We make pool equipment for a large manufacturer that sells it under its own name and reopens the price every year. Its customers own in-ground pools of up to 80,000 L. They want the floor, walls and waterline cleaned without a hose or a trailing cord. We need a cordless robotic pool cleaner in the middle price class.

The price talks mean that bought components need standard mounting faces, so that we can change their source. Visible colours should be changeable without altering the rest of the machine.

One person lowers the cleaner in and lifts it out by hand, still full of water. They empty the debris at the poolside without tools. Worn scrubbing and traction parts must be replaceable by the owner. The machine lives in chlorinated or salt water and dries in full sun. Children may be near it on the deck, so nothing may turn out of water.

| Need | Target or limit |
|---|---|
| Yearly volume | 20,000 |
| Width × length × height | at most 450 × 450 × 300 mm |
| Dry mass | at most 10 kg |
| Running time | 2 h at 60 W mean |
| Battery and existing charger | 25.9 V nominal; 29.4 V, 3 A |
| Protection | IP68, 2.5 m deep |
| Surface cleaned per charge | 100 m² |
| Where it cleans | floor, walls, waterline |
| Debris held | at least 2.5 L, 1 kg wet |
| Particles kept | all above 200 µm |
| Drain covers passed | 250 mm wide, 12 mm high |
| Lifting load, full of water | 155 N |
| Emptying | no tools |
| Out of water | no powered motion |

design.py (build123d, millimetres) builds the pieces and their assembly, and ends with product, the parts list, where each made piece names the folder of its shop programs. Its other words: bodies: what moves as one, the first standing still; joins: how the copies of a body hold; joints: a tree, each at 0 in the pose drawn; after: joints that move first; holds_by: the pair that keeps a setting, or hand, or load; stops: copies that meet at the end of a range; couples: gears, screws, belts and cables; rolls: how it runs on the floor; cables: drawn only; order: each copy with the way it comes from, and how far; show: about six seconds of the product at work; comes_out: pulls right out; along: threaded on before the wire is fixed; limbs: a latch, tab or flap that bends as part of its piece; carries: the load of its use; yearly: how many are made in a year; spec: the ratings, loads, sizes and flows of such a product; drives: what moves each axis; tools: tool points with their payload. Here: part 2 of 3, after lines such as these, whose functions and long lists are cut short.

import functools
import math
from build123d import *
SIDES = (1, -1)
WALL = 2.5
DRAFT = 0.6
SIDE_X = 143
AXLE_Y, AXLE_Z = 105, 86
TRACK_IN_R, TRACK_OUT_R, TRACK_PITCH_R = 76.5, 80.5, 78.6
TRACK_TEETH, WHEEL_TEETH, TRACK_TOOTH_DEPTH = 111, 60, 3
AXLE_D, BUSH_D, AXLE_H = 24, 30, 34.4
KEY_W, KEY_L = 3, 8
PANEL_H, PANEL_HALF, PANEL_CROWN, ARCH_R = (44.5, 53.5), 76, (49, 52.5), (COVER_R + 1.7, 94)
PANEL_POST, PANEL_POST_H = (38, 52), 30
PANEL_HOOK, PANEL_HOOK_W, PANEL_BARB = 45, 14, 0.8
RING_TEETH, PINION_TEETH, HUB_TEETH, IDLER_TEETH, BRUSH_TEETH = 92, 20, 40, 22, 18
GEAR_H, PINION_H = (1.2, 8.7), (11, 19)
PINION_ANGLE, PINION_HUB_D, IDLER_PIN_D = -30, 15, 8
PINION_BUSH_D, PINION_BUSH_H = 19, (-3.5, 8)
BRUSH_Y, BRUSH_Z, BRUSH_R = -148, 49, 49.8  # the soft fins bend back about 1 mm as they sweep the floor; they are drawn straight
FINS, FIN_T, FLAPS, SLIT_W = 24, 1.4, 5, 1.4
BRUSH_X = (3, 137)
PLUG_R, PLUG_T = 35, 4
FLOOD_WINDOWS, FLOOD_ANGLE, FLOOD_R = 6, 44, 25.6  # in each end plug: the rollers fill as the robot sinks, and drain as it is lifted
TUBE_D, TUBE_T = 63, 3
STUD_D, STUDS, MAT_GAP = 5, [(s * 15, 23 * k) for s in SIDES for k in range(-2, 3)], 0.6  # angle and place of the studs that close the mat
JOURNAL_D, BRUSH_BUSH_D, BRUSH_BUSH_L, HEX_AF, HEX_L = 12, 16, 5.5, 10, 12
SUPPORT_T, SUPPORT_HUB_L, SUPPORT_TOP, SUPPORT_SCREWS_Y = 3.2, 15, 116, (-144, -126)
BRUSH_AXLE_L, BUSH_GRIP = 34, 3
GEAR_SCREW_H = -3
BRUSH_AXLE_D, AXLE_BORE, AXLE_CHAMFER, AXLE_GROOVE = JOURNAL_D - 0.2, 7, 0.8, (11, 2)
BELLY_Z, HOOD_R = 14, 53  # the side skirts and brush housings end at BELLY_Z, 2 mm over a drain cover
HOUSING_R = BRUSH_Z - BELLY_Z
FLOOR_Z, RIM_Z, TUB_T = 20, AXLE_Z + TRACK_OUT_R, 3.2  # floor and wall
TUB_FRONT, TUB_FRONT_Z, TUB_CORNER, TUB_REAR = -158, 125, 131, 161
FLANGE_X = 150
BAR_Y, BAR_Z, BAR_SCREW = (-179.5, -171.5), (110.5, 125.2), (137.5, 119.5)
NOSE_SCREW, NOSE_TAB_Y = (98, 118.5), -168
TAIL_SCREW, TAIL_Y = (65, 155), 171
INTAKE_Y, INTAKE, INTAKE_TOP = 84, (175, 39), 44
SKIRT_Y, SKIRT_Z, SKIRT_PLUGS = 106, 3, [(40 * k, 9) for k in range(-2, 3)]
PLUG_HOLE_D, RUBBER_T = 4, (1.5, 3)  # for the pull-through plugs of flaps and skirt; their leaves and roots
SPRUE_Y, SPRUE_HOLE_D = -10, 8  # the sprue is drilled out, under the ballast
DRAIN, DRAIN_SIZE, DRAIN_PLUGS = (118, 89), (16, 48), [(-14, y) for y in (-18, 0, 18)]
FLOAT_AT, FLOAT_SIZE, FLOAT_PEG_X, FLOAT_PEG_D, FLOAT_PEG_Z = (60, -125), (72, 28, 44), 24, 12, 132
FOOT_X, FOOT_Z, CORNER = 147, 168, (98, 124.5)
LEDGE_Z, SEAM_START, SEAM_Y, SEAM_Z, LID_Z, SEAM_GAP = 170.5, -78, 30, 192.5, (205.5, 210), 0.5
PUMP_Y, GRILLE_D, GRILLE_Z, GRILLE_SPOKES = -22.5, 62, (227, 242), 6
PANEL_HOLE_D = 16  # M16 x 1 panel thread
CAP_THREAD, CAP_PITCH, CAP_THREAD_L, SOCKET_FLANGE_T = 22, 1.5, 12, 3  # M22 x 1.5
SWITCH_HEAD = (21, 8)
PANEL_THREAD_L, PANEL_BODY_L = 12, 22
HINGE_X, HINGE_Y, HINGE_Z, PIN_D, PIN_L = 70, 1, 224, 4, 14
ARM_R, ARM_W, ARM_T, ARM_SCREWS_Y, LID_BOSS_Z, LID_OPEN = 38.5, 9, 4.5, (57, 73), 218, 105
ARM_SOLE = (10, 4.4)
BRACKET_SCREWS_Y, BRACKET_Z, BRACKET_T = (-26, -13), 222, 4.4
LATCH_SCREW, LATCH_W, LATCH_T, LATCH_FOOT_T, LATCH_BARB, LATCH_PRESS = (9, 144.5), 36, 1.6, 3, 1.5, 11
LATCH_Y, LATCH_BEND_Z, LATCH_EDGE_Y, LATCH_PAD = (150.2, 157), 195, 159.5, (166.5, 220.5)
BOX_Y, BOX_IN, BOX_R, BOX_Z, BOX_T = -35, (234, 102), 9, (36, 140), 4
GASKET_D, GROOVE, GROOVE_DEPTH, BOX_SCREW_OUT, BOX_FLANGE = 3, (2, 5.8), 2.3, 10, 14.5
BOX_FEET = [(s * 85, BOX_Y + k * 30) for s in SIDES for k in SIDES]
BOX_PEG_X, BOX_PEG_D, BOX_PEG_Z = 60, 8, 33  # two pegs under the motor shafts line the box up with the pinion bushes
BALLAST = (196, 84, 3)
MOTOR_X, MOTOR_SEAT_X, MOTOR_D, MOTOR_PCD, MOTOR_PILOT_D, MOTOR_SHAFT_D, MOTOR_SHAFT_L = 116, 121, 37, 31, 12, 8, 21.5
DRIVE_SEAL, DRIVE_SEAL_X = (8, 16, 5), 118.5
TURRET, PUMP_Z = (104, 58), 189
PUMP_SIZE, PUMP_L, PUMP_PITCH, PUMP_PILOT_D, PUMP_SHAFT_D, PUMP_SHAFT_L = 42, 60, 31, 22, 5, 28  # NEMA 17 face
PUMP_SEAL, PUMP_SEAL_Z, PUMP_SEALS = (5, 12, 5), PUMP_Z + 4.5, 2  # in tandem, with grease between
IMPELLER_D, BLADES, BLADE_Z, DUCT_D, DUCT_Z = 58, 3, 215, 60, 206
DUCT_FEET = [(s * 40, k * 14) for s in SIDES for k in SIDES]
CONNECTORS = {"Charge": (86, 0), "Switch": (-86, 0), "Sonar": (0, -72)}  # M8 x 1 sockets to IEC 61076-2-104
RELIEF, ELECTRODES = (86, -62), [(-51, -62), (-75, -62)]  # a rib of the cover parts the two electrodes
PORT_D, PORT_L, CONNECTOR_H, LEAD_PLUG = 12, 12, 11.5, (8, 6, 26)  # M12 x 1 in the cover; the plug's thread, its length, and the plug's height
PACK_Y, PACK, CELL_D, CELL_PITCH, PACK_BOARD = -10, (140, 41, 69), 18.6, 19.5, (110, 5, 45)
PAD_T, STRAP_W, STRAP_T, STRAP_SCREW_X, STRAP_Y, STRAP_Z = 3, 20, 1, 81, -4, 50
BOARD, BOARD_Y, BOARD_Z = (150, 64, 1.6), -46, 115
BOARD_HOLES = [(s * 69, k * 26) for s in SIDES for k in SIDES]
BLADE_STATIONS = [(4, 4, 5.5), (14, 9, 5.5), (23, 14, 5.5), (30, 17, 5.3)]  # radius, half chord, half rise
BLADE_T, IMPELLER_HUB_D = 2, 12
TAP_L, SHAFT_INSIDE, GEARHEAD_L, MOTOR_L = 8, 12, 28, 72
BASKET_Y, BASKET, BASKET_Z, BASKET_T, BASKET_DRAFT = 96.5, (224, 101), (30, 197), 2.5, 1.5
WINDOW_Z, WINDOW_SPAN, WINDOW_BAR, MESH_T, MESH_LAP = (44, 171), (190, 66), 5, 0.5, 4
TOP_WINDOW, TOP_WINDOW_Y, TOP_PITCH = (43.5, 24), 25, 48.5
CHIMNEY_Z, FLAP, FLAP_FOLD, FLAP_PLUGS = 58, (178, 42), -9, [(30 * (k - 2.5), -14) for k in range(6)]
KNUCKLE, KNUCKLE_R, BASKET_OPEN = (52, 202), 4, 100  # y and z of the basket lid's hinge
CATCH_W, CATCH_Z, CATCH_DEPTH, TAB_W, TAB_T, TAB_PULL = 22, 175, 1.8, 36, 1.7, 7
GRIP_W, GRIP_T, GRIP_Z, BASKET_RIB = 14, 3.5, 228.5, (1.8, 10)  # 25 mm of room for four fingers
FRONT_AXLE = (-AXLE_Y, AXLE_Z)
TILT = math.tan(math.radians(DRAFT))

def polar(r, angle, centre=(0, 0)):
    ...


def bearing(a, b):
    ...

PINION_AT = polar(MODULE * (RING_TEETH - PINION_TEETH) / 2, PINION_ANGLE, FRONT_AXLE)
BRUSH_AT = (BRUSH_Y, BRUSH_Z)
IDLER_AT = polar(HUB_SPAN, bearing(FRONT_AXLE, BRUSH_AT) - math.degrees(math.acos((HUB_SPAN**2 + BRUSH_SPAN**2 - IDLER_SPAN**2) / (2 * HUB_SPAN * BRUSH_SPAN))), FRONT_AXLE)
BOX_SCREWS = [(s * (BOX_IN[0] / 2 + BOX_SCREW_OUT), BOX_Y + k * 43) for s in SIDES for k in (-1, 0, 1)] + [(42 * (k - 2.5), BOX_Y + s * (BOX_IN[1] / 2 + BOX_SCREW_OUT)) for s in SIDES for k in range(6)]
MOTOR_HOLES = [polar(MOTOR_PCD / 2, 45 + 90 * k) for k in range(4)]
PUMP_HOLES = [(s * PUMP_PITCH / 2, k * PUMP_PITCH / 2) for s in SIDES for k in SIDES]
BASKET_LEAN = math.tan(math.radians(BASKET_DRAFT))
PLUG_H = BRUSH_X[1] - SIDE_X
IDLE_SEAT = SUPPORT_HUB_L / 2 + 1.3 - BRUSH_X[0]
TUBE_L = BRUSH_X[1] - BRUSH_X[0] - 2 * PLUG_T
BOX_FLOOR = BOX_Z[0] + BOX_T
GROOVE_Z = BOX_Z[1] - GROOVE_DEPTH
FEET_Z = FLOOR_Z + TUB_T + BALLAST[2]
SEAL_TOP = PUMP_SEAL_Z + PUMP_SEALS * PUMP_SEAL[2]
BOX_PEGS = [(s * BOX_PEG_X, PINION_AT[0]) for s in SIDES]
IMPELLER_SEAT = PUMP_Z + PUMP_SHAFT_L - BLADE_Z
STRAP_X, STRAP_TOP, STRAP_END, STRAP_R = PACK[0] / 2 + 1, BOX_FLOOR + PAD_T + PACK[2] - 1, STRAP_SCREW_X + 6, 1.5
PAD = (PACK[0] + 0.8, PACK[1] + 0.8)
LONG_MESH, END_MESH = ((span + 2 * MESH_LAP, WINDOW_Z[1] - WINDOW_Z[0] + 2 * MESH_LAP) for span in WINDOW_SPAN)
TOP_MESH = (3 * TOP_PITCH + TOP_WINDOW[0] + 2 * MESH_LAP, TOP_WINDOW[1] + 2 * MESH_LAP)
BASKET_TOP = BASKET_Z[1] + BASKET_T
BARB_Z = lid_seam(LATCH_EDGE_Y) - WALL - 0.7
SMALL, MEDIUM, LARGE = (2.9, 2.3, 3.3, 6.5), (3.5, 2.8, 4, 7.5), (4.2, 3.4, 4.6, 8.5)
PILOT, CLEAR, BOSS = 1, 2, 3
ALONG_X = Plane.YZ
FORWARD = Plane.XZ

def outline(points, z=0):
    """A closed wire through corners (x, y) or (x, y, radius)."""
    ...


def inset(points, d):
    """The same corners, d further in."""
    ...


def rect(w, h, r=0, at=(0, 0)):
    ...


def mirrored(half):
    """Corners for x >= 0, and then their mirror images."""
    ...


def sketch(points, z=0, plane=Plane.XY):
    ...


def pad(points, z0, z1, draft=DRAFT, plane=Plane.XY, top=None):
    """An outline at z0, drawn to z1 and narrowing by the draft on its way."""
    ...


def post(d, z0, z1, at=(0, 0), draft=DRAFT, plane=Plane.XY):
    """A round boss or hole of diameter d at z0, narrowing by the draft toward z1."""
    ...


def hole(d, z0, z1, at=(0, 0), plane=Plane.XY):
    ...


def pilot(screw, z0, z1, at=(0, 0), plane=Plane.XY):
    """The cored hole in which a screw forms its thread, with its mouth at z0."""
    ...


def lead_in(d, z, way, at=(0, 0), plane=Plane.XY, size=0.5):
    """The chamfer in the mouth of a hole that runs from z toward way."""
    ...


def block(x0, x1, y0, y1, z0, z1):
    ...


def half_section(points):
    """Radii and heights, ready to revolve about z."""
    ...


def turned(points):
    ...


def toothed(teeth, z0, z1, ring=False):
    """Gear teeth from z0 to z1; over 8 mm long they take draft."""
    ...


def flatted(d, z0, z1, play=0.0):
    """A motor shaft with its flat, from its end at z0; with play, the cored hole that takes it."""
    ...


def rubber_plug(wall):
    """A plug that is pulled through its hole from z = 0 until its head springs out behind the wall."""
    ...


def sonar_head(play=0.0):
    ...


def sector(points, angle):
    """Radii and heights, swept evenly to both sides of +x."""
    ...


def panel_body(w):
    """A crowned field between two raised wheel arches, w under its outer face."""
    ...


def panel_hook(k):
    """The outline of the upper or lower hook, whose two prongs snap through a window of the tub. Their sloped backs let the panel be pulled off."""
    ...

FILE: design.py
def make_side_panel():
    """+y is up."""
    seat, top = PANEL_POST_H, PANEL_H[1] - 1
    posts = [(i * PANEL_POST[0], k * PANEL_POST[1]) for i in SIDES for k in SIDES]
    tubes = [post(10.8, seat - 3 * (x * y > 0), top, (x, y), -DRAFT) - post(8.6, seat - 3, seat, (x, y)) - post(7.2, seat, top, (x, y)) for x, y in posts]  # all four bear on the tub's posts, and two locate there
    hooks = [pad(panel_hook(k), -60, 60, 0, FORWARD) & pad(rect(30, 2.5, at=(0, k * PANEL_HOOK)), top, -10, 0.52) for k in SIDES]
    with BuildPart() as part:
        add(panel_body(0))
        add(panel_body(WALL), mode=Mode.SUBTRACT)
        add([feature & (panel_body(WALL / 2) + block(-60, 60, -70, 70, -20, PANEL_H[0])) for feature in tubes + hooks])
    return part.part


def make_pinion():
    """Its long hub runs in the pinion bush and takes the gearmotor's shaft.."""
    seat = MOTOR_X + MOTOR_SHAFT_L - SIDE_X
    with BuildPart() as part:
        add(toothed(PINION_TEETH, *PINION_H))
        add(post(PINION_HUB_D + 0.2, PINION_H[0], seat - 12.5))
        add(post(22, PINION_H[1], PINION_H[0] + 3, draft=1), mode=Mode.SUBTRACT)
        add([post(8.6, PINION_H[1], seat + 3), hole(3.3, seat - 1, seat + 4), flatted(MOTOR_SHAFT_D, seat, seat - 13, 0.04)], mode=Mode.SUBTRACT)
    return part.part


def make_pinion_bush():
    """Pressed into the tub's wall."""
    (low, seat), top = PINION_BUSH_H, PINION_H[0] - 1
    outer, bore = (lambda h: PINION_BUSH_D / 2 + 0.04 - (seat - h) * TILT), (lambda h: PINION_HUB_D / 2 + 0.35 - (PINION_H[0] - h) * TILT)
    flange = outer(seat) + 2
    with BuildPart() as part:
        revolve(half_section([(bore(low), low), (outer(low) - 0.5, low), (outer(low + 1), low + 1), (outer(seat), seat), (flange, seat), (flange, top), (bore(top) + 0.5, top), (bore(top - 0.5), top - 0.5)]), Axis.Z)
    return part.part


def make_idler():
    with BuildPart() as part:
        add(toothed(IDLER_TEETH, *GEAR_H))
        add(post(IDLER_PIN_D + 0.45, *GEAR_H), mode=Mode.SUBTRACT)
        revolve(half_section([(6.5, GEAR_H[1]), (6.6, GEAR_H[0] + 3), (12.4, GEAR_H[0] + 3), (12.5, GEAR_H[1])]), Axis.Z, mode=Mode.SUBTRACT)
    return part.part


def hexagon(across):
    return [polar(across / math.sqrt(3), 60 * k) for k in range(6)]


def make_brush_gear():
    with BuildPart() as part:
        add(toothed(BRUSH_TEETH, *GEAR_H))
        add(post(JOURNAL_D - 0.15, GEAR_H[0], PLUG_H + 0.1))
        add(pad(hexagon(HEX_AF - 0.1), PLUG_H + 0.1, PLUG_H - HEX_L))
        add([post(18, GEAR_H[1], GEAR_H[0] + 3, draft=1), post(7.8, GEAR_H[1], GEAR_SCREW_H), hole(MEDIUM[CLEAR], 0, PLUG_H - HEX_L)], mode=Mode.SUBTRACT)
    return part.part


def make_brush_bush():
    """Its barb snaps behind the wall that it is pressed into.."""
    r, bore, neck = BRUSH_BUSH_D / 2 + 0.05, JOURNAL_D / 2 + 0.15, -BUSH_GRIP - 0.2
    with BuildPart() as part:
        revolve(half_section([(bore, -BRUSH_BUSH_L), (r - 0.5, -BRUSH_BUSH_L), (r + 0.3, neck - 0.5), (r + 0.3, neck), (r, neck), (r, 0), (r + 2, 0), (r + 2, 1), (bore + 0.4, 1), (bore, 0.6)]), Axis.Z)
    return part.part


def plug_flange(hub):
    """The pale flange, and the spigot that is cemented in the brush tube."""
    r = TUBE_D / 2 - TUBE_T - 0.03
    return half_section([(hub, 0), (PLUG_R, 0), (PLUG_R - 0.1, -PLUG_T), (r, -PLUG_T), (r - 0.1, -14), (r - 0.8, -15), (r - 2, -15), (r - 2.3, -WALL), (hub, -WALL)])


def flood_windows(inner):
    window = sector([(inner, -WALL), (FLOOD_R, -WALL), (FLOOD_R, 0), (inner, 0)], FLOOD_ANGLE)
    return [Rot(0, 0, 360 / FLOOD_WINDOWS * (k + 0.5)) * window for k in range(FLOOD_WINDOWS)]


def make_drive_plug():
    """z = 0 is its outer face."""
    with BuildPart() as part:
        revolve(plug_flange(5), Axis.Z)
        add([post(16, -WALL, -HEX_L - WALL), post(MEDIUM[BOSS], -HEX_L, -HEX_L - 13)])
        add(flood_windows(11), mode=Mode.SUBTRACT)
        with PolarLocations(17.3, FLOOD_WINDOWS):
            add(pad(rect(19.4, 1.6), -WALL, -12))
        add([pad(hexagon(HEX_AF + 0.05), 0, -HEX_L), pilot(MEDIUM, -HEX_L, -HEX_L - 13)], mode=Mode.SUBTRACT)
    return part.part


def make_idle_plug():
    """z = 0 is the face toward the centre support."""
    r = BRUSH_BUSH_D / 2
    with BuildPart() as part:
        revolve(plug_flange(14), Axis.Z)
        add(flood_windows(17), mode=Mode.SUBTRACT)
        revolve(half_section([(12.4, 0), (15, 0), (14.6, -IDLE_SEAT - BUSH_GRIP), (r, -IDLE_SEAT - BUSH_GRIP), (r, -IDLE_SEAT - 0.4), (r + 0.4, -IDLE_SEAT), (12.1, -IDLE_SEAT)]), Axis.Z)
    return part.part


def stud_places():
    """On the brush's axis, with z pointing out through each stud."""
    return [Rot(0, 0, angle) * Pos(0, 0, z) * Rot(0, 90, 0) for angle, z in STUDS]


def make_brush_tube():
    with BuildPart() as part:
        with BuildSketch():
            Circle(TUBE_D / 2)
            Circle(TUBE_D / 2 - TUBE_T, mode=Mode.SUBTRACT)
        extrude(amount=TUBE_L / 2, both=True)
        with Locations(*stud_places()):
            add(hole(STUD_D, TUBE_D / 4, TUBE_D), mode=Mode.SUBTRACT)
    return part.part


def make_brush_sleeve():
    """A finned mat that is wrapped round the tube and buttoned into it, so that it can be changed in place."""
    neck, inside = STUD_D / 2 - 0.05, TUBE_D / 2 - TUBE_T - 0.2
    half, tip, outside = TUBE_L / 2 - 0.2, TUBE_L / 2 + PLUG_T + 1, PLUG_R - 1
    slits = [tip * (2 * k / FLAPS - 1) for k in range(1, FLAPS)]
    comb = [p for z in slits for p in ((BRUSH_R, z - SLIT_W / 2), (PLUG_R + 2, z - SLIT_W / 2), (PLUG_R + 2, z + SLIT_W / 2), (BRUSH_R, z + SLIT_W / 2))]
    fin = [(outside - 1, -half), (PLUG_R + 0.6, -half), (PLUG_R + 3, -tip), (BRUSH_R, -tip), *comb, (BRUSH_R, tip), (PLUG_R + 3, tip), (PLUG_R + 0.6, half), (outside - 1, half)]
    with BuildPart() as part:
        with BuildSketch():
            Circle(outside)
            Circle(TUBE_D / 2, mode=Mode.SUBTRACT)
            Rectangle(TUBE_D, MAT_GAP, align=(Align.MIN, Align.CENTER), mode=Mode.SUBTRACT)
        extrude(amount=half, both=True)
        with Locations(*stud_places()):
            add(turned([(0, inside - 2.5), (neck - 0.8, inside - 2.5), (neck + 0.7, inside - 0.5), (neck + 0.7, inside), (neck, inside), (neck, outside - 1), (0, outside - 1)]))
        with PolarLocations(0, FINS, 180 / FINS):
            add(pad(fin, -FIN_T / 2, FIN_T / 2, 0, Plane.XZ))
    return part.part


def make_centre_support():
    """Drawn where it sits."""
    front, rear = SUPPORT_SCREWS_Y
    roof_z = BRUSH_Z + HOOD_R
    plate = [(BRUSH_Y - 27, BRUSH_Z - 25, 22), (BRUSH_Y + 27, BRUSH_Z - 25, 22), (rear + 2, roof_z - 6), (rear, SUPPORT_TOP - 1), (front, SUPPORT_TOP - 1), (front - 5, roof_z - 1), (BRUSH_Y - 21, roof_z - 6, 5)]
    with BuildPart() as part:
        extrude(sketch(plate, 0, ALONG_X), SUPPORT_T / 2, both=True)
        for s in SIDES:
            add(post(18, 0, s * SUPPORT_HUB_L / 2, BRUSH_AT, 1, ALONG_X))
        add([hole(MEDIUM[BOSS], roof_z + 0.5, SUPPORT_TOP, (0, y)) for y in SUPPORT_SCREWS_Y])
        add([pilot(MEDIUM, SUPPORT_TOP, roof_z + 2.5, (0, y)) for y in SUPPORT_SCREWS_Y], mode=Mode.SUBTRACT)
        add(hole(AXLE_GROOVE[0] + 0.15, -3, 3, BRUSH_AT, ALONG_X), mode=Mode.SUBTRACT)  # the bead that snaps into the axle's groove
        add([hole(BRUSH_AXLE_D - 0.1, s * (AXLE_GROOVE[1] / 2 - 0.2), s * 3, BRUSH_AT, ALONG_X) for s in SIDES], mode=Mode.SUBTRACT)
        add([post(BRUSH_AXLE_D - 0.1, s * 3, s * SUPPORT_HUB_L, BRUSH_AT, -0.52, ALONG_X) for s in SIDES], mode=Mode.SUBTRACT)
        add([lead_in(BRUSH_AXLE_D, s * SUPPORT_HUB_L / 2, -s, BRUSH_AT, ALONG_X, 0.3) for s in SIDES], mode=Mode.SUBTRACT)
    return part.part


def make_brush_axle():
    with BuildPart() as part:
        Cylinder(BRUSH_AXLE_D / 2, BRUSH_AXLE_L)
        chamfer(part.edges().filter_by(GeomType.CIRCLE), AXLE_CHAMFER)
        revolve(half_section(rect(2, AXLE_GROOVE[1], at=(AXLE_GROOVE[0] / 2 + 1, 0))), Axis.Z, mode=Mode.SUBTRACT)
        Hole(AXLE_BORE / 2)
    return part.part


# The tub, drawn where it sits

def tub_inside_x(z):
    return SIDE_X - TUB_T - (RIM_Z - z) * 0.009


def bay_x(z):
    """Half the width between the tub's skirts, which open downward."""
    return SIDE_X - 2.4 - z * 0.009


def between_skirts(d=0.0):
    return pad(mirrored([(bay_x(-60) + d, -60), (bay_x(230) + d, 230)]), -300, 300, 0, FORWARD)


def hood(w):
    """The room for the brush and the pocket for its centre support, w larger."""
    r = HOOD_R + w
    profile = [(BRUSH_Y + r + 1, -20), (BRUSH_Y + r, BRUSH_Z + r, r), (-260, BRUSH_Z + r + 1), (-260, -20)]
    pocket = pad(rect(11 + 2 * w, 30 + 2 * w, 5 + w, (0, sum(SUPPORT_SCREWS_Y) / 2)), 85, SUPPORT_TOP + w, 1)
    return pad(profile, -160, 160, 0, ALONG_X).fuse(pocket)


@functools.cache
def tub_room(w):
    """The inside of the tub, with w left of its walls."""
    def plan(z):
        x, rear, corner = tub_inside_x(z) + TUB_T - w, TUB_REAR - w - (RIM_Z - z) * 0.03, 29 - 0.6 * w
        return mirrored([(x, TUB_FRONT + w + max(TUB_FRONT_Z - z, -50) * 0.01), (x, rear - corner), (x - corner, rear, 20 - w)])
    rear = inset([(-300, FLOOR_Z), (143, FLOOR_Z, 15), (243, FLOOR_Z + 110), (243, 400), (-300, 400)], w)
    return (pad(plan(10), 10, 175, top=plan(175)) & pad(rear, -160, 160, 0, ALONG_X)) - hood(w)


def side_cheek(s):
    """The side plate with its gear case, axle bosses, idler pin and panel posts. All but the case is."""
    plane = Plane((s * SIDE_X, 0, AXLE_Z), (0, 1, 0), (s, 0, 0))
    local = lambda at: (at[0], s * (at[1] - AXLE_Z))
    low = AXLE_Z - BELLY_Z
    case = [(-AXLE_Y - TRACK_OUT_R, -s * low, low), (TUB_CORNER, -s * low), (TUB_CORNER, s * TRACK_OUT_R), (-AXLE_Y - TRACK_OUT_R, s * TRACK_OUT_R, TRACK_OUT_R)][::s]
    posts = [(i * PANEL_POST[0], k * PANEL_POST[1]) for i in SIDES for k in SIDES]
    high = FLANGE_X - SIDE_X
    with BuildPart() as part:
        add(post(2 * HOUSING_R, -4.5, high - 3, local(BRUSH_AT)))
        add(post(2 * HOUSING_R - 5, high, 0, local(BRUSH_AT)), mode=Mode.SUBTRACT)
        add(pad(case, -4.5, high, 0.5))
        add(pad(inset([(y if y < 0 else y + 10, *rest) for y, *rest in case], 2.4), high + 1, 0), mode=Mode.SUBTRACT)
        for y in (-AXLE_Y, AXLE_Y):
            add(post(AXLE_D, 0, AXLE_H, (y, 0)))
            add(post(AXLE_D - 5, AXLE_H + 1, 0, (y, 0)), mode=Mode.SUBTRACT)
            add([pad(rect(*size, at=(y, 0)), AXLE_H + 1, AXLE_H - KEY_L) for size in ((30, KEY_W + 0.2), (KEY_W + 0.2, 30))], mode=Mode.SUBTRACT)
            add(post(LARGE[BOSS] + 0.5, 0, AXLE_H, (y, 0)))
            add(pilot(LARGE, AXLE_H, 1, (y, 0)), mode=Mode.SUBTRACT)
        add([post(14, 0, GEAR_H[0] - 0.3, local(IDLER_AT)), post(IDLER_PIN_D + 0.1, 0, GEAR_H[1] + 0.3, local(IDLER_AT))])
        add(post(PINION_BUSH_D + 5.4, 0, PINION_BUSH_H[1], local(PINION_AT)))
        add([post(9, 0, PANEL_POST_H, at) for at in posts])
        add([pad(rect(2 * PANEL_POST[0], 2.2, at=(0, z)), 0, high) for z in (-PANEL_POST[1], 0, PANEL_POST[1])])
        add([pad(rect(2.2, TRACK_OUT_R + low - 3, at=(k * PANEL_POST[0], s * (TRACK_OUT_R - low) / 2)), 0, high - 0.5) for k in SIDES])
        add([post(4.6, PANEL_POST_H, 0, at) for at in posts], mode=Mode.SUBTRACT)
        add(pilot(LARGE, GEAR_H[1] + 0.3, -0.5, local(IDLER_AT)), mode=Mode.SUBTRACT)
    return plane * part.part.solid()


def hook_window(k, out=0):
    """The outline, along x, of the window for a side panel's upper or lower hook.."""
    return rect(PANEL_HOOK_W + 2 * out, 2.6 + 2 * out, at=(0, AXLE_Z + k * PANEL_HOOK))


def make_tub():
    rim = mirrored([(SIDE_X - 2, TUB_CORNER - 4), (SIDE_X - 2, TUB_CORNER + 14), (CORNER[0] + 17, TAIL_Y - 0.4, 25)])
    throat = rect(*INTAKE, 4, (0, INTAKE_Y))
    floor = FLOOR_Z + TUB_T
    with BuildPart() as part:
        add([side_cheek(s) - between_skirts() for s in SIDES])
        add(tub_room(0) - block(-200, 200, -250, 250, RIM_Z, 200) - block(-200, 200, -250, -AXLE_Y, TUB_FRONT_Z, 200) - [block(s * (SIDE_X - 1), s * 200, -250, TUB_CORNER - 6, 0, 200) for s in SIDES])
        add(pad(rim, RIM_Z - TUB_T, RIM_Z, 0))
        for s in SIDES:
            add(post(8, -TUB_FRONT - 1, -BAR_Y[1], (s * BAR_SCREW[0], BAR_SCREW[1]), plane=FORWARD))
            add(post(MEDIUM[BOSS] + 0.3, -TUB_FRONT - 1, -NOSE_TAB_Y, (s * NOSE_SCREW[0], NOSE_SCREW[1]), plane=FORWARD))
            add(post(MEDIUM[BOSS] + 0.3, 2 - TUB_REAR, -TAIL_Y - 0.1, (s * TAIL_SCREW[0], TAIL_SCREW[1]), plane=FORWARD))
        add(pad(rect(2 * SIDE_X - 3, 2.6, at=(0, BAR_Z[0] + 1)), -TUB_FRONT - 1, -BAR_Y[1] - 0.2, plane=FORWARD))  # a shelf shuts the hull behind the crossbar
        add(tub_room(TUB_T), mode=Mode.SUBTRACT)
        add(pad(mirrored([(tub_inside_x(TUB_FRONT_Z), TUB_FRONT_Z), (tub_inside_x(175), 175)]), 140, 200, 0, FORWARD), mode=Mode.SUBTRACT)
        add(block(-BAR_SCREW[0] - 6.3, BAR_SCREW[0] + 6.3, -200, BAR_Y[1], BAR_Z[0] + 2.7, 140), mode=Mode.SUBTRACT)
        # Floor: intake throat, pegs for the dry box, basket ribs, drain windows, float pegs
        add(pad(throat, floor, INTAKE_TOP, 1))
        add(pad(inset(throat, 1.9), FLOOR_Z - 1, INTAKE_TOP + 1, 1), mode=Mode.SUBTRACT)
        add([hole(PLUG_HOLE_D, FLOOR_Z - 1, floor + 1, (x, SKIRT_Y + y)) for x, y in SKIRT_PLUGS], mode=Mode.SUBTRACT)
        for at in BOX_PEGS:
            add(post(BOX_PEG_D, floor, BOX_PEG_Z, at) & post(BOX_PEG_D + 2 * (BOX_PEG_Z - floor) - 1.6, floor, BOX_PEG_Z, at, 45))
            add(post(BOX_PEG_D - 4, BOX_PEG_Z, floor, at), mode=Mode.SUBTRACT)
        add(hole(SPRUE_HOLE_D, FLOOR_Z - 1, floor + 1, (0, SPRUE_Y)), mode=Mode.SUBTRACT)
        for s in SIDES:
            add(pad(rect(2, 66, at=(s * 94, DRAIN[1])), floor, BASKET_Z[0]))
            add([pad(rect(31, 2.2, at=(s * 125, y)), floor, 70) for y in (58, 120)])
            add([post(FLOAT_PEG_D, BRUSH_Z + HOOD_R - 6.5, FLOAT_PEG_Z, (s * FLOAT_AT[0] + k * FLOAT_PEG_X, FLOAT_AT[1])) - hood(1) for k in SIDES])
            add([post(FLOAT_PEG_D - 4.5, FLOAT_PEG_Z, BRUSH_Z + HOOD_R - 6.5, (s * FLOAT_AT[0] + k * FLOAT_PEG_X, FLOAT_AT[1])) - hood(TUB_T) for k in SIDES], mode=Mode.SUBTRACT)
            add(pad(rect(*DRAIN_SIZE, 3, (s * DRAIN[0], DRAIN[1])), FLOOR_Z - 1, floor + 1, 0), mode=Mode.SUBTRACT)
            add([hole(PLUG_HOLE_D, FLOOR_Z - 1, floor + 1, (s * (DRAIN[0] + x), DRAIN[1] + y)) for x, y in DRAIN_PLUGS], mode=Mode.SUBTRACT)
        add([hole(LARGE[CLEAR], FLOOR_Z - 1, floor + 1, at) for at in BOX_FEET], mode=Mode.SUBTRACT)
        add([hole(MEDIUM[CLEAR], SUPPORT_TOP - 1, SUPPORT_TOP + 4, (0, y)) for y in SUPPORT_SCREWS_Y], mode=Mode.SUBTRACT)
        for s in SIDES:
            add(hole(BRUSH_BUSH_D, s * 135, s * 146, BRUSH_AT, ALONG_X), mode=Mode.SUBTRACT)
            add(post(PINION_BUSH_D, s * (SIDE_X + PINION_BUSH_H[1]), s * 135, PINION_AT, plane=ALONG_X), mode=Mode.SUBTRACT)
            add(lead_in(PINION_BUSH_D, s * (SIDE_X + PINION_BUSH_H[1]), -s, PINION_AT, ALONG_X, 0.4), mode=Mode.SUBTRACT)
            add([pad(hook_window(k), s * 138, s * 146, -DRAFT, ALONG_X) for k in SIDES], mode=Mode.SUBTRACT)
            add(pilot(MEDIUM, -BAR_Y[1], -BAR_Y[1] - 12, (s * BAR_SCREW[0], BAR_SCREW[1]), FORWARD), mode=Mode.SUBTRACT)
            add(pilot(MEDIUM, -NOSE_TAB_Y, -NOSE_TAB_Y - 15, (s * NOSE_SCREW[0], NOSE_SCREW[1]), FORWARD), mode=Mode.SUBTRACT)
            add(pilot(MEDIUM, -TAIL_Y - 0.1, -TAIL_Y + 15, (s * TAIL_SCREW[0], TAIL_SCREW[1]), FORWARD), mode=Mode.SUBTRACT)
    return part.part


def make_drain_flap():
    """Hangs under the floor by three pull-through plugs.."""
    with BuildPart() as part:
        extrude(sketch(rect(31, DRAIN_SIZE[1] + 8, 3, (-3.5, 0))), -RUBBER_T[0])
        with Locations(*DRAIN_PLUGS):
            add(rubber_plug(TUB_T))
    return part.part


def make_intake_skirt():
    """A soft lip behind the intake, which folds over drain covers and stones. z = 0 is the tub's underside.."""
    (leaf, root), low = RUBBER_T, SKIRT_Z - FLOOR_Z
    with BuildPart() as part:
        extrude(sketch([(0, 0), (0.3, low), (leaf, low), (leaf + 0.3, -root, 1), (14, -root), (14, 0)], 0, ALONG_X), INTAKE[0] / 2, both=True)
        with Locations(*SKIRT_PLUGS):
            add(rubber_plug(TUB_T))
    return part.part


def make_float():
    with BuildPart() as part:
        add(pad(rect(*FLOAT_SIZE[:2], 7), 0, FLOAT_SIZE[2], 1.5))
        fillet(part.faces().sort_by(Axis.Z)[-1].edges(), 4)
        add([post(FLOAT_PEG_D - 0.8, 0, 29, (s * FLOAT_PEG_X, 0)) for s in SIDES], mode=Mode.SUBTRACT)
    return part.part


def make_ballast():
    with BuildPart() as part:
        with BuildSketch():
            RectangleRounded(*BALLAST[:2], 6)
            with Locations(*[(x, y - BOX_Y) for x, y in BOX_FEET]):
                Circle(2.5, mode=Mode.SUBTRACT)
            with Locations(*[(x, y - BOX_Y) for x, y in BOX_PEGS]):
                Circle(BOX_PEG_D / 2 + 0.3, mode=Mode.SUBTRACT)
        extrude(amount=BALLAST[2])
    return part.part


# The dry box, drawn where it sits. None of it shows.

def box_plan(out):
    """The outline that lies so far outside the mouth of the box."""
    return rect(BOX_IN[0] + 2 * out, BOX_IN[1] + 2 * out, BOX_R + out, (0, BOX_Y))


def box_room(w):
    """The inside of the box, with w left of its walls."""
    return pad(box_plan(BOX_T - w + TILT), BOX_Z[1] + 1, BOX_Z[0] + w)


def make_motor_box():
    top = BOX_Z[1]
    with BuildPart() as part:
        add(pad(box_plan(BOX_T), GROOVE_Z, BOX_Z[0]))
        add(pad(box_plan(BOX_FLANGE), GROOVE_Z, GROOVE_Z - BOX_T))
        add(pad(box_plan(GROOVE[1] + 1.8), GROOVE_Z, top))
        add(pad(box_plan(GROOVE[1]), top, GROOVE_Z) - pad(box_plan(GROOVE[0]), GROOVE_Z, top), mode=Mode.SUBTRACT)
        add([post(MEDIUM[BOSS], GROOVE_Z - 1, z, at) for at in BOX_SCREWS for z in (top, top - 14.5)])
        add([post(LARGE[BOSS] + 0.7, BOX_Z[0], FEET_Z, at) for at in BOX_FEET])
        for at, slot in zip(BOX_PEGS, (0, 1.2)):  # a round socket and a long one
            socket = lambda out: rect(BOX_PEG_D + slot + 2 * out, BOX_PEG_D + 2 * out, BOX_PEG_D / 2 + out, at)
            add(pad(socket(2.3), BOX_Z[0], FEET_Z + 0.5))
            add([pad(socket(0.02), FEET_Z + 0.5, BOX_Z[0]), pad(socket(0.7), FEET_Z + 0.4, FEET_Z + 1.2, 45)], mode=Mode.SUBTRACT)
        for s in SIDES:
            add(post(DRIVE_SEAL[1] + 5, s * (MOTOR_X + 1), s * (DRIVE_SEAL_X + DRIVE_SEAL[2]), PINION_AT, plane=ALONG_X))
            add([hole(6.6, s * (MOTOR_X + 1), s * MOTOR_SEAT_X, (PINION_AT[0] + y, PINION_AT[1] + z), ALONG_X) for y, z in MOTOR_HOLES])
        add(box_room(BOX_T), mode=Mode.SUBTRACT)
        add([hole(6, s * MOTOR_X, s * (MOTOR_X + 1), (PINION_AT[0] + y, PINION_AT[1] + z), ALONG_X) for s in SIDES for y, z in MOTOR_HOLES if z > 0])  # seats that take up the wall's draft
        add(pad(rect(PACK[0] + 5, PACK[1] + 5, 3, (0, PACK_Y)), BOX_FLOOR, BOX_FLOOR + 9) - pad(rect(PACK[0] + 1.2, PACK[1] + 1.2, 1, (0, PACK_Y)), BOX_FLOOR + 9, BOX_FLOOR))
        add([post(MEDIUM[BOSS], BOX_FLOOR, STRAP_Z, (s * STRAP_SCREW_X, STRAP_Y)) for s in SIDES])
        add([pilot(MEDIUM, STRAP_Z, BOX_FLOOR, (s * STRAP_SCREW_X, STRAP_Y)) for s in SIDES], mode=Mode.SUBTRACT)
        add([pilot(MEDIUM, top, top - 12, at) for at in BOX_SCREWS], mode=Mode.SUBTRACT)
        add([pilot(LARGE, FEET_Z, BOX_Z[0] + 0.7, at) for at in BOX_FEET], mode=Mode.SUBTRACT)
        for s in SIDES:
            add([hole(MOTOR_PILOT_D + 0.2, s * (MOTOR_X - 1), s * 130, PINION_AT, ALONG_X), hole(DRIVE_SEAL[1], s * DRIVE_SEAL_X, s * 130, PINION_AT, ALONG_X)], mode=Mode.SUBTRACT)
            add(lead_in(DRIVE_SEAL[1], s * (DRIVE_SEAL_X + DRIVE_SEAL[2]), -s, PINION_AT, ALONG_X), mode=Mode.SUBTRACT)
            add([hole(3.3, s * (MOTOR_X - 1), s * 130, (PINION_AT[0] + y, PINION_AT[1] + z), ALONG_X) for y, z in MOTOR_HOLES], mode=Mode.SUBTRACT)
    return part.part


def make_box_gasket():
    path = outline(box_plan(sum(GROOVE) / 2), GROOVE_Z + GASKET_D / 2)
    with BuildPart() as part:
        sweep(Plane(path @ 0, z_dir=path % 0) * Face(Wire.make_circle(GASKET_D / 2)), path)
    return part.part


def turret(w):
    return pad(rect(TURRET[0] - 2 * w, TURRET[1] - 2 * w, 14 - w, (0, PUMP_Y)), BOX_Z[1], PUMP_Z + BOX_T - w)


def make_box_cover():
    low, top, crown, pump = BOX_Z[1], BOX_Z[1] + BOX_T, PUMP_Z + BOX_T, (0, PUMP_Y)
    feet, posts = [(x, PUMP_Y + y) for x, y in DUCT_FEET], [(x, BOARD_Y + y) for x, y in BOARD_HOLES]
    with BuildPart() as part:
        add([pad(box_plan(BOX_FLANGE), low, top), turret(0)])
        add([pad(rect(1.8, BOX_IN[1] + 10, at=(s * x, BOX_Y)), top, top + 8) for s in SIDES for x in (63, 108)])
        add(pad(rect(BOX_IN[0] + 6, 1.8, at=(0, PUMP_Y)), top, top + 7))
        add(pad(box_plan(-0.3), low, low - 3, 5) - pad(box_plan(-2.3), low - 3, low))
        add([post(SMALL[BOSS], low, BOARD_Z + BOARD[2], at) for at in posts])
        add(turret(BOX_T), mode=Mode.SUBTRACT)
        add([post(PUMP_PILOT_D + 5, crown, crown + 1.5, pump), post(PUMP_SEAL[1] + 6, crown, SEAL_TOP, pump)])
        add([post(MEDIUM[BOSS], PUMP_Z, crown - 14.5, at) for at in feet])
        add([pilot(MEDIUM, crown, crown - 12, at) for at in feet], mode=Mode.SUBTRACT)
        add([hole(PUMP_PILOT_D + 0.2, PUMP_Z, PUMP_Z + 2.2, pump), hole(PUMP_SHAFT_D + 2, PUMP_Z, SEAL_TOP, pump), hole(PUMP_SEAL[1], PUMP_SEAL_Z, SEAL_TOP, pump), lead_in(PUMP_SEAL[1], SEAL_TOP, -1, pump)], mode=Mode.SUBTRACT)
        add([hole(3.3, PUMP_Z, crown, (x, PUMP_Y + y)) for x, y in PUMP_HOLES], mode=Mode.SUBTRACT)
        add([hole(MEDIUM[CLEAR], low, top, at) for at in BOX_SCREWS] + [hole(PORT_D + 0.3, low, top, at) for at in (*CONNECTORS.values(), RELIEF)] + [hole(3.3, low, top, at) for at in ELECTRODES], mode=Mode.SUBTRACT)
        add([pilot(SMALL, BOARD_Z + BOARD[2], low - 1, at) for at in posts], mode=Mode.SUBTRACT)
    return part.part


def blade_section(r, chord, rise, low, high):
    """Across a blade at radius r, between heights low and high over its camber line."""
    line = [(r, k * chord, -k * rise) for k in (-1, 1)]
    return Wire.make_polygon([(x, y, z + low) for x, y, z in line] + [(x, y, z + high) for x, y, z in line[::-1]])


def under_blade(wider=0.0):
    return Solid.make_loft([blade_section(r, chord + wider, rise * (1 + wider / chord), -20, 0) for r, chord, rise in BLADE_STATIONS])


def make_impeller():
    """Left-handed: turning anticlockwise from above, it throws the water up. z = 0 is the middle of the blades."""
    foot = SEAL_TOP + 1.5 - BLADE_Z
    blade = Solid.make_loft([blade_section(*row, -BLADE_T / 2, BLADE_T / 2) for row in BLADE_STATIONS]) & hole(IMPELLER_D, -10, 10)
    with BuildPart() as part:
        revolve(half_section([(0, foot), (IMPELLER_HUB_D / 2 - 0.2, foot), (IMPELLER_HUB_D / 2, -7), (IMPELLER_HUB_D / 2 - 0.15, 7), (0, 7)]), Axis.Z)
        with PolarLocations(0, BLADES):
            add(blade)
            add(post(IMPELLER_HUB_D + 0.5, 7, -7) & under_blade())
        add([flatted(PUMP_SHAFT_D, IMPELLER_SEAT, foot, 0.04), hole(3.3, 0, 7), post(7, 7, IMPELLER_SEAT + 3)], mode=Mode.SUBTRACT)
    return part.part


def make_duct():
    """z = 0 is the top of the turret."""
    bell, top, r = DUCT_Z - PUMP_Z - BOX_T, GRILLE_Z[0] - 0.5 - PUMP_Z - BOX_T, DUCT_D / 2
    with BuildPart() as part:
        extrude(sketch(rect(96, 74, 14), bell), WALL)
        add(post(DUCT_D + 2 * WALL + 0.4, bell + 1, top))
        add([post(12.4, bell + 1, 0, at, 1) for at in DUCT_FEET])
        revolve(half_section([(0, bell - 1), (r + 3, bell - 1), (r + 3, bell), (r + 0.2, bell, 2.5), (r - 0.05, top + 1), (0, top + 1)]), Axis.Z, mode=Mode.SUBTRACT)
        add([cut for at in DUCT_FEET for cut in (post(8.2, bell + WALL, WALL, at, 1), hole(MEDIUM[CLEAR], 0, WALL, at))], mode=Mode.SUBTRACT)
    return part.part


def make_battery_strap():
    t, r = STRAP_T, STRAP_R
    hat = [(STRAP_X, STRAP_TOP, r), (STRAP_X, STRAP_Z, r + t), (STRAP_END, STRAP_Z), (STRAP_END, STRAP_Z + t), (STRAP_X + t, STRAP_Z + t, r), (STRAP_X + t, STRAP_TOP + t, r + t)]
    with BuildPart() as part:
        extrude(sketch(mirrored(hat), 0, FORWARD), STRAP_W / 2, both=True)
        add([hole(MEDIUM[CLEAR], 0, 60, (s * STRAP_SCREW_X, 0)) for s in SIDES], mode=Mode.SUBTRACT)
    return part.part


def make_battery_pad():
    with BuildPart() as part:
        with BuildSketch():
            RectangleRounded(*PAD, 4)
        extrude(amount=PAD_T)
    return part.part

def make_main_board():
    with BuildPart() as part:
        with BuildSketch():
            Rectangle(*BOARD[:2])
            with Locations(*BOARD_HOLES):
                Circle(1.6, mode=Mode.SUBTRACT)
        extrude(amount=BOARD[2])
    return part.part



def make_hinge_arm():
    """A swan neck, whose straight leg lies level against its stop when the lid is open. The origin is on the hinge pin."""
    inner, outer, half, foot, leg = ARM_R - ARM_W / 2, ARM_R + ARM_W / 2, ARM_W / 2, LID_BOSS_Z - HINGE_Z, -LID_OPEN
    with BuildPart() as part:
        with BuildSketch(ALONG_X):
            Circle(outer)
            Circle(inner, mode=Mode.SUBTRACT)
            add(sketch([polar(ARM_W, leg), polar(2 * outer, leg), (2 * outer, -outer), (2 * outer, foot), (half, foot)]), mode=Mode.INTERSECT)
            with Locations(polar(ARM_R / 2, leg)):
                SlotCenterToCenter(ARM_R, ARM_W, rotation=leg)
            Circle(half + 0.5)
            Circle(PIN_D / 2 + 0.15, mode=Mode.SUBTRACT)
        extrude(amount=ARM_T / 2, both=True)
        sole = rect(ARM_SCREWS_Y[1] + 5 - HINGE_Y - ARM_R, ARM_SOLE[1], at=((ARM_SCREWS_Y[1] + 5 - HINGE_Y + ARM_R) / 2 - 1, foot - ARM_SOLE[1] / 2))
        extrude(sketch(sole, 0, ALONG_X), ARM_SOLE[0] / 2, both=True)
        add([hole(SMALL[CLEAR], foot - 5, foot + 1, (0, y - HINGE_Y)) for y in ARM_SCREWS_Y], mode=Mode.SUBTRACT)
    return part.part


def make_hinge_bracket():
    """The origin is on the hinge pin."""
    top, front, rear, gap = BRACKET_Z - HINGE_Z, BRACKET_SCREWS_Y[0] - HINGE_Y - 5, -7.5, ARM_T / 2 + 0.3
    low, cheek_t = top - BRACKET_T, PIN_L / 2 - gap - 0.1
    cheek = [(-10.5, low), (5, low), (4.9, 4.8, 4), (-5, 4.8, 3), (-10.4, top)]
    with BuildPart() as part:
        extrude(sketch(rect(PIN_L, rear - front, 1.5, (0, (front + rear) / 2)), low), BRACKET_T)
        for s in SIDES:
            add(pad(cheek, 0, s * PIN_L, 0, ALONG_X) & pad(rect(cheek_t, 30, at=(s * (gap + cheek_t / 2), 0)), low, 6))
        add([hole(SMALL[CLEAR], low - 1, top + 1, (0, y - HINGE_Y)) for y in BRACKET_SCREWS_Y], mode=Mode.SUBTRACT)
        add(hole(PIN_D - 0.08, -10, 10, plane=ALONG_X), mode=Mode.SUBTRACT)
    return part.part


def make_latch():
    """A hairpin spring, drawn where it sits. Its square barb lets go only when the thumb pad, which stands proud of the shell, is pressed forward."""
    (front, rear), top, t, y = LATCH_Y, LID_BOSS_Z, LATCH_T, LATCH_EDGE_Y - 0.4
    r, toe, tip = (rear - front) / 2, LATCH_SCREW[1] - 5, LATCH_EDGE_Y + LATCH_BARB
    low, (face, crest), heel = LATCH_BEND_Z - r, LATCH_PAD, LID_Z[1] + 0.6
    thumb = [(y - t, crest), (face, crest, 2.5), (face, heel), (face - 2.2, heel), (face - 2.2, crest - 2.2, 0.6), (y, crest - 2.2, 0.6)]
    leaf = [(toe, top), (front + t, top), (front + t, low + t, r - t - 0.1), (rear - t, low + t, r - t - 0.1), (rear - t, LATCH_BEND_Z + 1), (y - t, BARB_Z), *thumb,
            (y, BARB_Z), (tip, BARB_Z), (tip, BARB_Z - 0.8), (rear + 0.6, LATCH_BEND_Z + 4), (rear, LATCH_BEND_Z + 1), (rear, low, r - 0.1), (front, low, r - 0.1), (front, top - LATCH_FOOT_T, 1), (toe, top - LATCH_FOOT_T)]
    with BuildPart() as part:
        add([pad(leaf, 0, s * LATCH_W / 2, 0.52, ALONG_X) for s in SIDES])
        for at in [(s * LATCH_SCREW[0], LATCH_SCREW[1]) for s in SIDES]:
            add(hole(SMALL[BOSS], top - LATCH_FOOT_T, top, at))
            add(hole(SMALL[CLEAR], top - LATCH_FOOT_T, top, at), mode=Mode.SUBTRACT)
    return part.part


# Filter basket, about its own middle, at the height where it sits. None of it shows.

def basket_half(z, w=0):
    return [size / 2 - w - (BASKET_Z[1] - z) * BASKET_LEAN for size in BASKET]


def basket_plan(z, w):
    x, y = basket_half(z, w)
    return rect(2 * x, 2 * y, 7 - w)


def chimney(w):
    """Fits over the intake throat; w is added to its inside."""
    return pad(rect(INTAKE[0] + 1 + 2 * w, INTAKE[1] + 1 + 2 * w, 4 + w, (0, INTAKE_Y - BASKET_Y)), BASKET_Z[0] - (not w), CHIMNEY_Z - BASKET_T + w, 1)


def basket_room(w):
    return pad(basket_plan(BASKET_Z[0] + w, w), BASKET_Z[0] + w, BASKET_Z[1] + 1, top=basket_plan(BASKET_Z[1] + 1, w)) - chimney(w)


def windows(span, count):
    wide, high = (span - (count - 1) * WINDOW_BAR) / count, (WINDOW_Z[1] - WINDOW_Z[0] - WINDOW_BAR) / 2
    return [rect(wide, high, 2, ((i - (count - 1) / 2) * (wide + WINDOW_BAR), sum(WINDOW_Z) / 2 + k * (high + WINDOW_BAR) / 2)) for i in range(count) for k in SIDES]


def on_basket_wall(way):
    """The middle of a mesh that lies flush in the inner face of the basket's wall on that side, with z pointing in."""
    z = sum(WINDOW_Z) / 2
    x, y = basket_half(z, BASKET_T)
    return Plane((way[0] * x, way[1] * y, z), (-way[1], way[0], 0), (-way[0], -way[1], BASKET_LEAN)).offset(-MESH_T).location


def wall_meshes():
    return [on_basket_wall((0, s)) * make_long_mesh() for s in SIDES] + [on_basket_wall((s, 0)) * make_end_mesh() for s in SIDES]


def top_meshes():
    return [Pos(0, s * TOP_WINDOW_Y, BASKET_TOP - MESH_T) * make_top_mesh() for s in SIDES]


def about_knuckle(points, x, wide):
    """A hinge plate at x, from its corners about the hinge pin; it has draft both ways from the basket's rim."""
    plate = pad([(KNUCKLE[0] + y, KNUCKLE[1] + z, *r) for y, z, *r in points], x - wide, x + wide, 0, ALONG_X)
    return plate & (pad(rect(wide, 200, at=(x, 0)), BASKET_Z[1], BASKET_Z[1] + 20) + pad(rect(wide, 200, at=(x, 0)), BASKET_Z[1], WINDOW_Z[1]))


def make_basket():
    """Moulded round its four meshes."""
    intake, r, rim = INTAKE_Y - BASKET_Y, KNUCKLE_R, BASKET_Z[1] - KNUCKLE[1]
    wall, tip = -basket_half(CATCH_Z)[1], -BASKET[1] / 2 - 0.5 - CATCH_DEPTH
    catch = [(wall + 1, CATCH_Z), (tip, CATCH_Z), (tip, CATCH_Z + 1), (wall, CATCH_Z + 6.5), (wall + 1, CATCH_Z + 6.5)]
    horn = [polar(math.hypot(up, KNUCKLE[1] - BASKET_TOP), 180 - BASKET_OPEN + math.degrees(math.atan2(KNUCKLE[1] - BASKET_TOP, up))) for up in (3, 8)]  # the open lid leans on it
    lug = [(-r, rim), (0.1 - r, 1.5, 1.5), *horn, (2, 8), (r - 0.1, 0.5), (r, rim), (-2.3, rim - 23), (0.2 - r, rim - 23)]
    with BuildPart() as part:
        add(pad(basket_plan(BASKET_Z[0], 0), *BASKET_Z, top=basket_plan(BASKET_Z[1], 0)))
        add([basket_room(BASKET_T), chimney(0), *wall_meshes()], mode=Mode.SUBTRACT)
        for s in SIDES:
            add([pad(w, s * (basket_half(WINDOW_Z[0], BASKET_T)[1] - 1), s * 60, 0, FORWARD) for w in windows(WINDOW_SPAN[0], 5)], mode=Mode.SUBTRACT)
            add([pad(w, s * (basket_half(WINDOW_Z[0], BASKET_T)[0] - 1), s * 120, 0, ALONG_X) for w in windows(WINDOW_SPAN[1], 2)], mode=Mode.SUBTRACT)
            add(about_knuckle(lug, s * TOP_PITCH, ARM_T))
        add(pad(rect(BASKET[0] - 16, BASKET_T + 0.8, at=(0, BASKET[1] / 2 - 0.65)), BASKET_Z[1] - 0.2, WINDOW_Z[1] + 3, BASKET_DRAFT))  # a thicker band bears the open lid's stops
        add(hole(PIN_D + 0.3, -100, 100, KNUCKLE, ALONG_X), mode=Mode.SUBTRACT)
        add(pad(catch, -CATCH_W / 2, CATCH_W / 2, 0, ALONG_X))
        add(pad(rect(INTAKE[0] - 9, 24, 3, (0, intake + 4)), CHIMNEY_Z - 3, CHIMNEY_Z + 1, 0), mode=Mode.SUBTRACT)
        add([hole(PLUG_HOLE_D, CHIMNEY_Z - 3, CHIMNEY_Z + 1, (x, intake + y)) for x, y in FLAP_PLUGS], mode=Mode.SUBTRACT)
    return part.part


def make_intake_flap():
    """Its thick root is buttoned into the roof of the basket's chimney."""
    with BuildPart() as part:
        extrude(sketch(rect(*FLAP, 4)), RUBBER_T[0])
        add(pad(rect(*FLAP, 4), 0, RUBBER_T[1], 0) & block(-FLAP[0], FLAP[0], -FLAP[1], FLAP_FOLD - 1.5, 0, RUBBER_T[1]))
        with Locations(*[upward(*at, 0) for at in FLAP_PLUGS]):
            add(rubber_plug(BASKET_T))
    return part.part


def mesh_panel(size):
    with BuildPart() as part:
        with BuildSketch():
            RectangleRounded(*size, 3)
        extrude(amount=MESH_T)
    return part.part


def make_long_mesh():
    return mesh_panel(LONG_MESH)


def make_end_mesh():
    return mesh_panel(END_MESH)


def make_top_mesh():
    return mesh_panel(TOP_MESH)


def finger_room():
    """The opening under the grip."""
    return pad(rect(2 * TOP_PITCH - GRIP_T, GRIP_Z - GRIP_T - BASKET_TOP, 3, (0, (GRIP_Z - GRIP_T + BASKET_TOP) / 2)), GRIP_W / 2, -GRIP_W / 2, DRAFT, FORWARD)


def thumb_tab(out=0):
    """The section of the tab that hangs over the basket's catch, with its outer face so much further out."""
    y, foot = -BASKET[1] / 2 - 0.3, CATCH_Z - 9
    return [(y + 2, BASKET_TOP), (y + 2, BASKET_Z[1]), (y, BASKET_Z[1]), (y - 0.25, foot + 5), (y - 3, foot), (y - 3 - TAB_T - out, foot), (y - 0.25 - TAB_T - out, foot + 5), (y - TAB_T - out, BASKET_TOP)]


def make_basket_lid():
    """Moulded round its two meshes. Ribs lead the grip's pull to the hinges and, by the skirt, to the tab, which it draws tighter on its catch."""
    low, (rib, deep), r, rim = BASKET_Z[1], BASKET_RIB, KNUCKLE_R, BASKET_Z[1] - KNUCKLE[1]
    skirt, gap = basket_plan(low, BASKET_T + 0.3), ARM_T + 0.6
    cheek = [(-11, rim), (-1.5, rim), (r - 0.1, rim + 1.8), (r - 0.2, r, r - 0.5), (1 - r, r, 3), (-10.9, rim + BASKET_T)]
    arch = mirrored([(TOP_PITCH + GRIP_T / 2 + 0.3, low + 1), (TOP_PITCH + GRIP_T / 2, GRIP_Z, 6)])
    with BuildPart() as part:
        extrude(sketch(rect(*BASKET, 7), low), BASKET_T)
        add([pad(rect(rib, BASKET[1] - 2 * BASKET_T - 3.2, at=(k * TOP_PITCH, 0)), low, low - deep) for k in (-1, 0, 1)])
        add(pad(skirt, low, low - deep, 5) - pad(inset(skirt, rib + 0.7), low, low - deep, -DRAFT))
        add([pad(rect(*TOP_WINDOW, 2, (TOP_PITCH * (i - 1.5), k * TOP_WINDOW_Y)), low, BASKET_TOP, 0) for i in range(4) for k in SIDES] + top_meshes(), mode=Mode.SUBTRACT)
        add(pad(arch, -GRIP_W, GRIP_W, 0, FORWARD) & pad(rect(BASKET[0], GRIP_W), low, GRIP_Z))
        add(finger_room(), mode=Mode.SUBTRACT)
        add(pad(thumb_tab(), -TAB_W / 2, TAB_W / 2, 0, ALONG_X) & pad(rect(TAB_W, 200), BASKET_TOP, CATCH_Z - 10))
        add(block(-CATCH_W / 2 - 0.5, CATCH_W / 2 + 0.5, -60, -BASKET[1] / 2, CATCH_Z - 0.1, CATCH_Z + 8), mode=Mode.SUBTRACT)
        for s in SIDES:
            add(pad(rect(gap, 20, at=(s * TOP_PITCH, KNUCKLE[0] - r - 0.25 + 10)), low, BASKET_TOP, 0), mode=Mode.SUBTRACT)
            add([about_knuckle(cheek, s * TOP_PITCH + k * (PIN_L + gap) / 4, (PIN_L - gap) / 2) for k in SIDES])
        add(hole(PIN_D - 0.08, -100, 100, KNUCKLE, ALONG_X), mode=Mode.SUBTRACT)
    return part.part


# Bought parts

@functools.cache
def make_screw(d, length, tapping=True):
    """Pan head with a cross recess; z = 0 is under the head."""
    head, high, point = (0.95 * d, 0.83 * d, 0.8 * d) if tapping else (2.8, 2.4, 0.36)
    with BuildPart() as part:
        revolve(half_section([(0, -length), (0.1 * d if tapping else d / 2 - point, -length), (d / 2, point - length), (d / 2, 0), (head, 0), (head, high * 0.5), (head * 0.65, high), (0, high)]), Axis.Z)
        add([pad(rect(*size), high, high * 0.45, 0) for size in ((d, d / 4), (d / 4, d))], mode=Mode.SUBTRACT)
    return part.part


def ring(bore, outside, high):
    with BuildPart() as part:
        with BuildSketch():
            Circle(outside / 2)
            Circle(bore / 2, mode=Mode.SUBTRACT)
        extrude(amount=high)
    return part.part


def make_nut(d, across, high):
    with BuildPart() as part:
        with BuildSketch():
            RegularPolygon(across / 2, 6, major_radius=False)
            Circle(d / 2, mode=Mode.SUBTRACT)
        extrude(amount=high)
    return part.part


def make_lip_seal(shaft, outside, high):
    r, out = shaft / 2, outside / 2 + 0.15
    with BuildPart() as part:
        revolve(half_section([(r - 0.1, 0), (out, 0), (out, high), (out - 1.2, high), (out - 1.2, 1.5), (r + 1.4, 1.5), (r + 1.2, high - 0.5), (r + 0.3, high - 0.5), (r - 0.15, high - 1.5), (r + 0.5, 0.8)]), Axis.Z)
    return part.part


def make_o_ring():
    with BuildPart() as part:
        Torus(12.75, 0.75)
    return part.part


def make_hinge_pin():
    with BuildPart() as part:
        Cylinder(PIN_D / 2, PIN_L, align=(Align.CENTER, Align.CENTER, Align.MIN))
        chamfer(part.edges().filter_by(GeomType.CIRCLE), 0.4)
    return part.part


def make_gearmotor():
    """z = 0 is the face of the gearhead."""
    r = MOTOR_D / 2
    with BuildPart() as part:
        revolve(half_section([(0, -MOTOR_L), (r - 1.5, -MOTOR_L), (r - 0.5, 1 - MOTOR_L), (r - 0.5, -GEARHEAD_L), (r, -GEARHEAD_L), (r, 0), (MOTOR_PILOT_D / 2, 0), (MOTOR_PILOT_D / 2, 1.6), (MOTOR_PILOT_D / 2 - 0.4, 2), (0, 2)]), Axis.Z)
        add([hole(MOTOR_SHAFT_D + 0.06, 2, -SHAFT_INSIDE), *[hole(3, 0, -TAP_L, at) for at in MOTOR_HOLES]], mode=Mode.SUBTRACT)
    return part.part


def make_motor_shaft(d, length, flat):
    with BuildPart() as part:
        add([hole(d, -SHAFT_INSIDE, length - flat), flatted(d, length, length - flat)])
        add(hole(3, length, length - TAP_L), mode=Mode.SUBTRACT)
    return part.part


def make_pump_motor():
    """z = 0 is its face."""
    with BuildPart() as part:
        add([pad(rect(PUMP_SIZE, PUMP_SIZE, 5), z, z - 10, 0) for z in (0, 10 - PUMP_L)] + [hole(PUMP_SIZE - 1, 0, -PUMP_L), hole(PUMP_PILOT_D, 0, 2)])
        add([hole(PUMP_SHAFT_D + 0.06, 2, -SHAFT_INSIDE), *[hole(3, 0, -TAP_L, at) for at in PUMP_HOLES]], mode=Mode.SUBTRACT)
    return part.part


def make_battery_pack():
    """Fourteen upright 18650 cells between two holders, sleeved, with the protection board on the front flank."""
    with BuildPart() as part:
        with GridLocations(CELL_PITCH, CELL_PITCH, 7, 2):
            Cylinder(CELL_D / 2, PACK[2], align=(Align.CENTER, Align.CENTER, Align.MIN))
        add([pad(rect(*PACK[:2], 8), z, z + 13, 0) for z in (0, PACK[2] - 13)])
        add(pad(rect(PACK_BOARD[0], PACK_BOARD[1] + 2, at=(0, 1 - (PACK[1] + PACK_BOARD[1]) / 2)), (PACK[2] - PACK_BOARD[2]) / 2, (PACK[2] + PACK_BOARD[2]) / 2, 0))
    return part.part


def make_connector():
    """z = 0 is under its shoulder."""
    d, deep, _ = LEAD_PLUG
    with BuildPart() as part:
        revolve(half_section([(0, -PORT_L), (PORT_D / 2, -PORT_L), (PORT_D / 2, CONNECTOR_H), (d / 2, CONNECTOR_H), (d / 2, CONNECTOR_H - deep - 1), (0, CONNECTOR_H - deep - 1)]), Axis.Z)
        add(make_nut(PORT_D - 1, 17, 3.5))
    return part.part


def make_lead_plug():
    """z = 0 is under its coupling ring, which passes the panel holes and their nuts."""
    d, deep, high = LEAD_PLUG
    with BuildPart() as part:
        revolve(half_section([(0, -deep), (d / 2 - 0.5, -deep), (d / 2, 0.5 - deep), (d / 2, 0), (5, 0), (5, 8), (4.5, 8), (4.5, high - 9), (3, high), (0, high)]), Axis.Z)
    return part.part


def make_relief_valve():
    with BuildPart() as part:
        revolve(half_section([(0, -PORT_L), (PORT_D / 2, -PORT_L), (PORT_D / 2, 3.5), (7.5, 3.5), (7.5, 7.5, 1), (0, 7.5)]), Axis.Z)
        add(make_nut(PORT_D - 1, 17, 3.5))
    return part.part


def panel_stem():
    r = PANEL_HOLE_D / 2
    return [(0, -PANEL_BODY_L), (r - 2, -PANEL_BODY_L), (r - 1, -PANEL_THREAD_L), (r, -PANEL_THREAD_L), (r, 0)]


def make_power_switch():
    with BuildPart() as part:
        revolve(half_section(panel_stem() + [(SWITCH_HEAD[0] / 2, 0), (SWITCH_HEAD[0] / 2, SWITCH_HEAD[1], 0.6), (0, SWITCH_HEAD[1])]), Axis.Z)
    return part.part


def make_charge_socket():
    t, r = SOCKET_FLANGE_T, CAP_THREAD / 2
    with BuildPart() as part:
        revolve(half_section(panel_stem() + [(14.5, 0), (14.5, t), (13.9, t), (13.9, t - 1.15), (11.9, t - 1.15), (11.9, t), (r, t), (r, t + 9.5), (7, t + 9.5), (7, t), (0, t)]), Axis.Z)
        add([hole(2, t, t + 8, (s * 3, 0)) for s in SIDES])
    return part.part


def make_sonar():
    with BuildPart() as part:
        revolve(half_section(panel_stem() + sonar_head()), Axis.Z)
    return part.part


# Places

def on_axle(s, at, angle=0, h=0):
    """On side s, at y and z, so far out from the tub's side face, and turned by angle."""
    return Plane((s * (SIDE_X + h), *at), (0, *polar(1, angle)), (s, 0, 0)).location


def upward(x, y, z):
    """A screw that is driven up."""
    return Pos(x, y, z) * Rot(180, 0, 0)


def along_y(way, x, y, z):
    """A screw whose head faces that way along y."""
    return Plane((x, y, z), (1, 0, 0), (0, way, 0)).location


def meshed(a, teeth_a, angle_a, b, teeth_b):
    """The angle at which gear b takes the teeth of gear a."""
    line = bearing(a, b)
    return line + 180 + 180 / teeth_b - (angle_a - line) * teeth_a / teeth_b


WHEEL_TURN = 180 / WHEEL_TEETH
PINION_TURN = PINION_ANGLE + (WHEEL_TURN - PINION_ANGLE) * RING_TEETH / PINION_TEETH
IDLER_TURN = meshed(FRONT_AXLE, HUB_TEETH, WHEEL_TURN, IDLER_AT, IDLER_TEETH)
BRUSH_TURN = meshed(IDLER_AT, IDLER_TEETH, IDLER_TURN, BRUSH_AT, BRUSH_TEETH)
WHEELS = [(s, (y, AXLE_Z), turn) for y, turn in ((-AXLE_Y, WHEEL_TURN), (AXLE_Y, 0)) for s in SIDES]
MOTOR_H, MIDDLE_H = MOTOR_X - SIDE_X, sum(BRUSH_X) / 2 - SIDE_X
SHAFT_END_H = MOTOR_H + MOTOR_SHAFT_L
COVER_TOP, TURRET_TOP = BOX_Z[1] + BOX_T, PUMP_Z + BOX_T
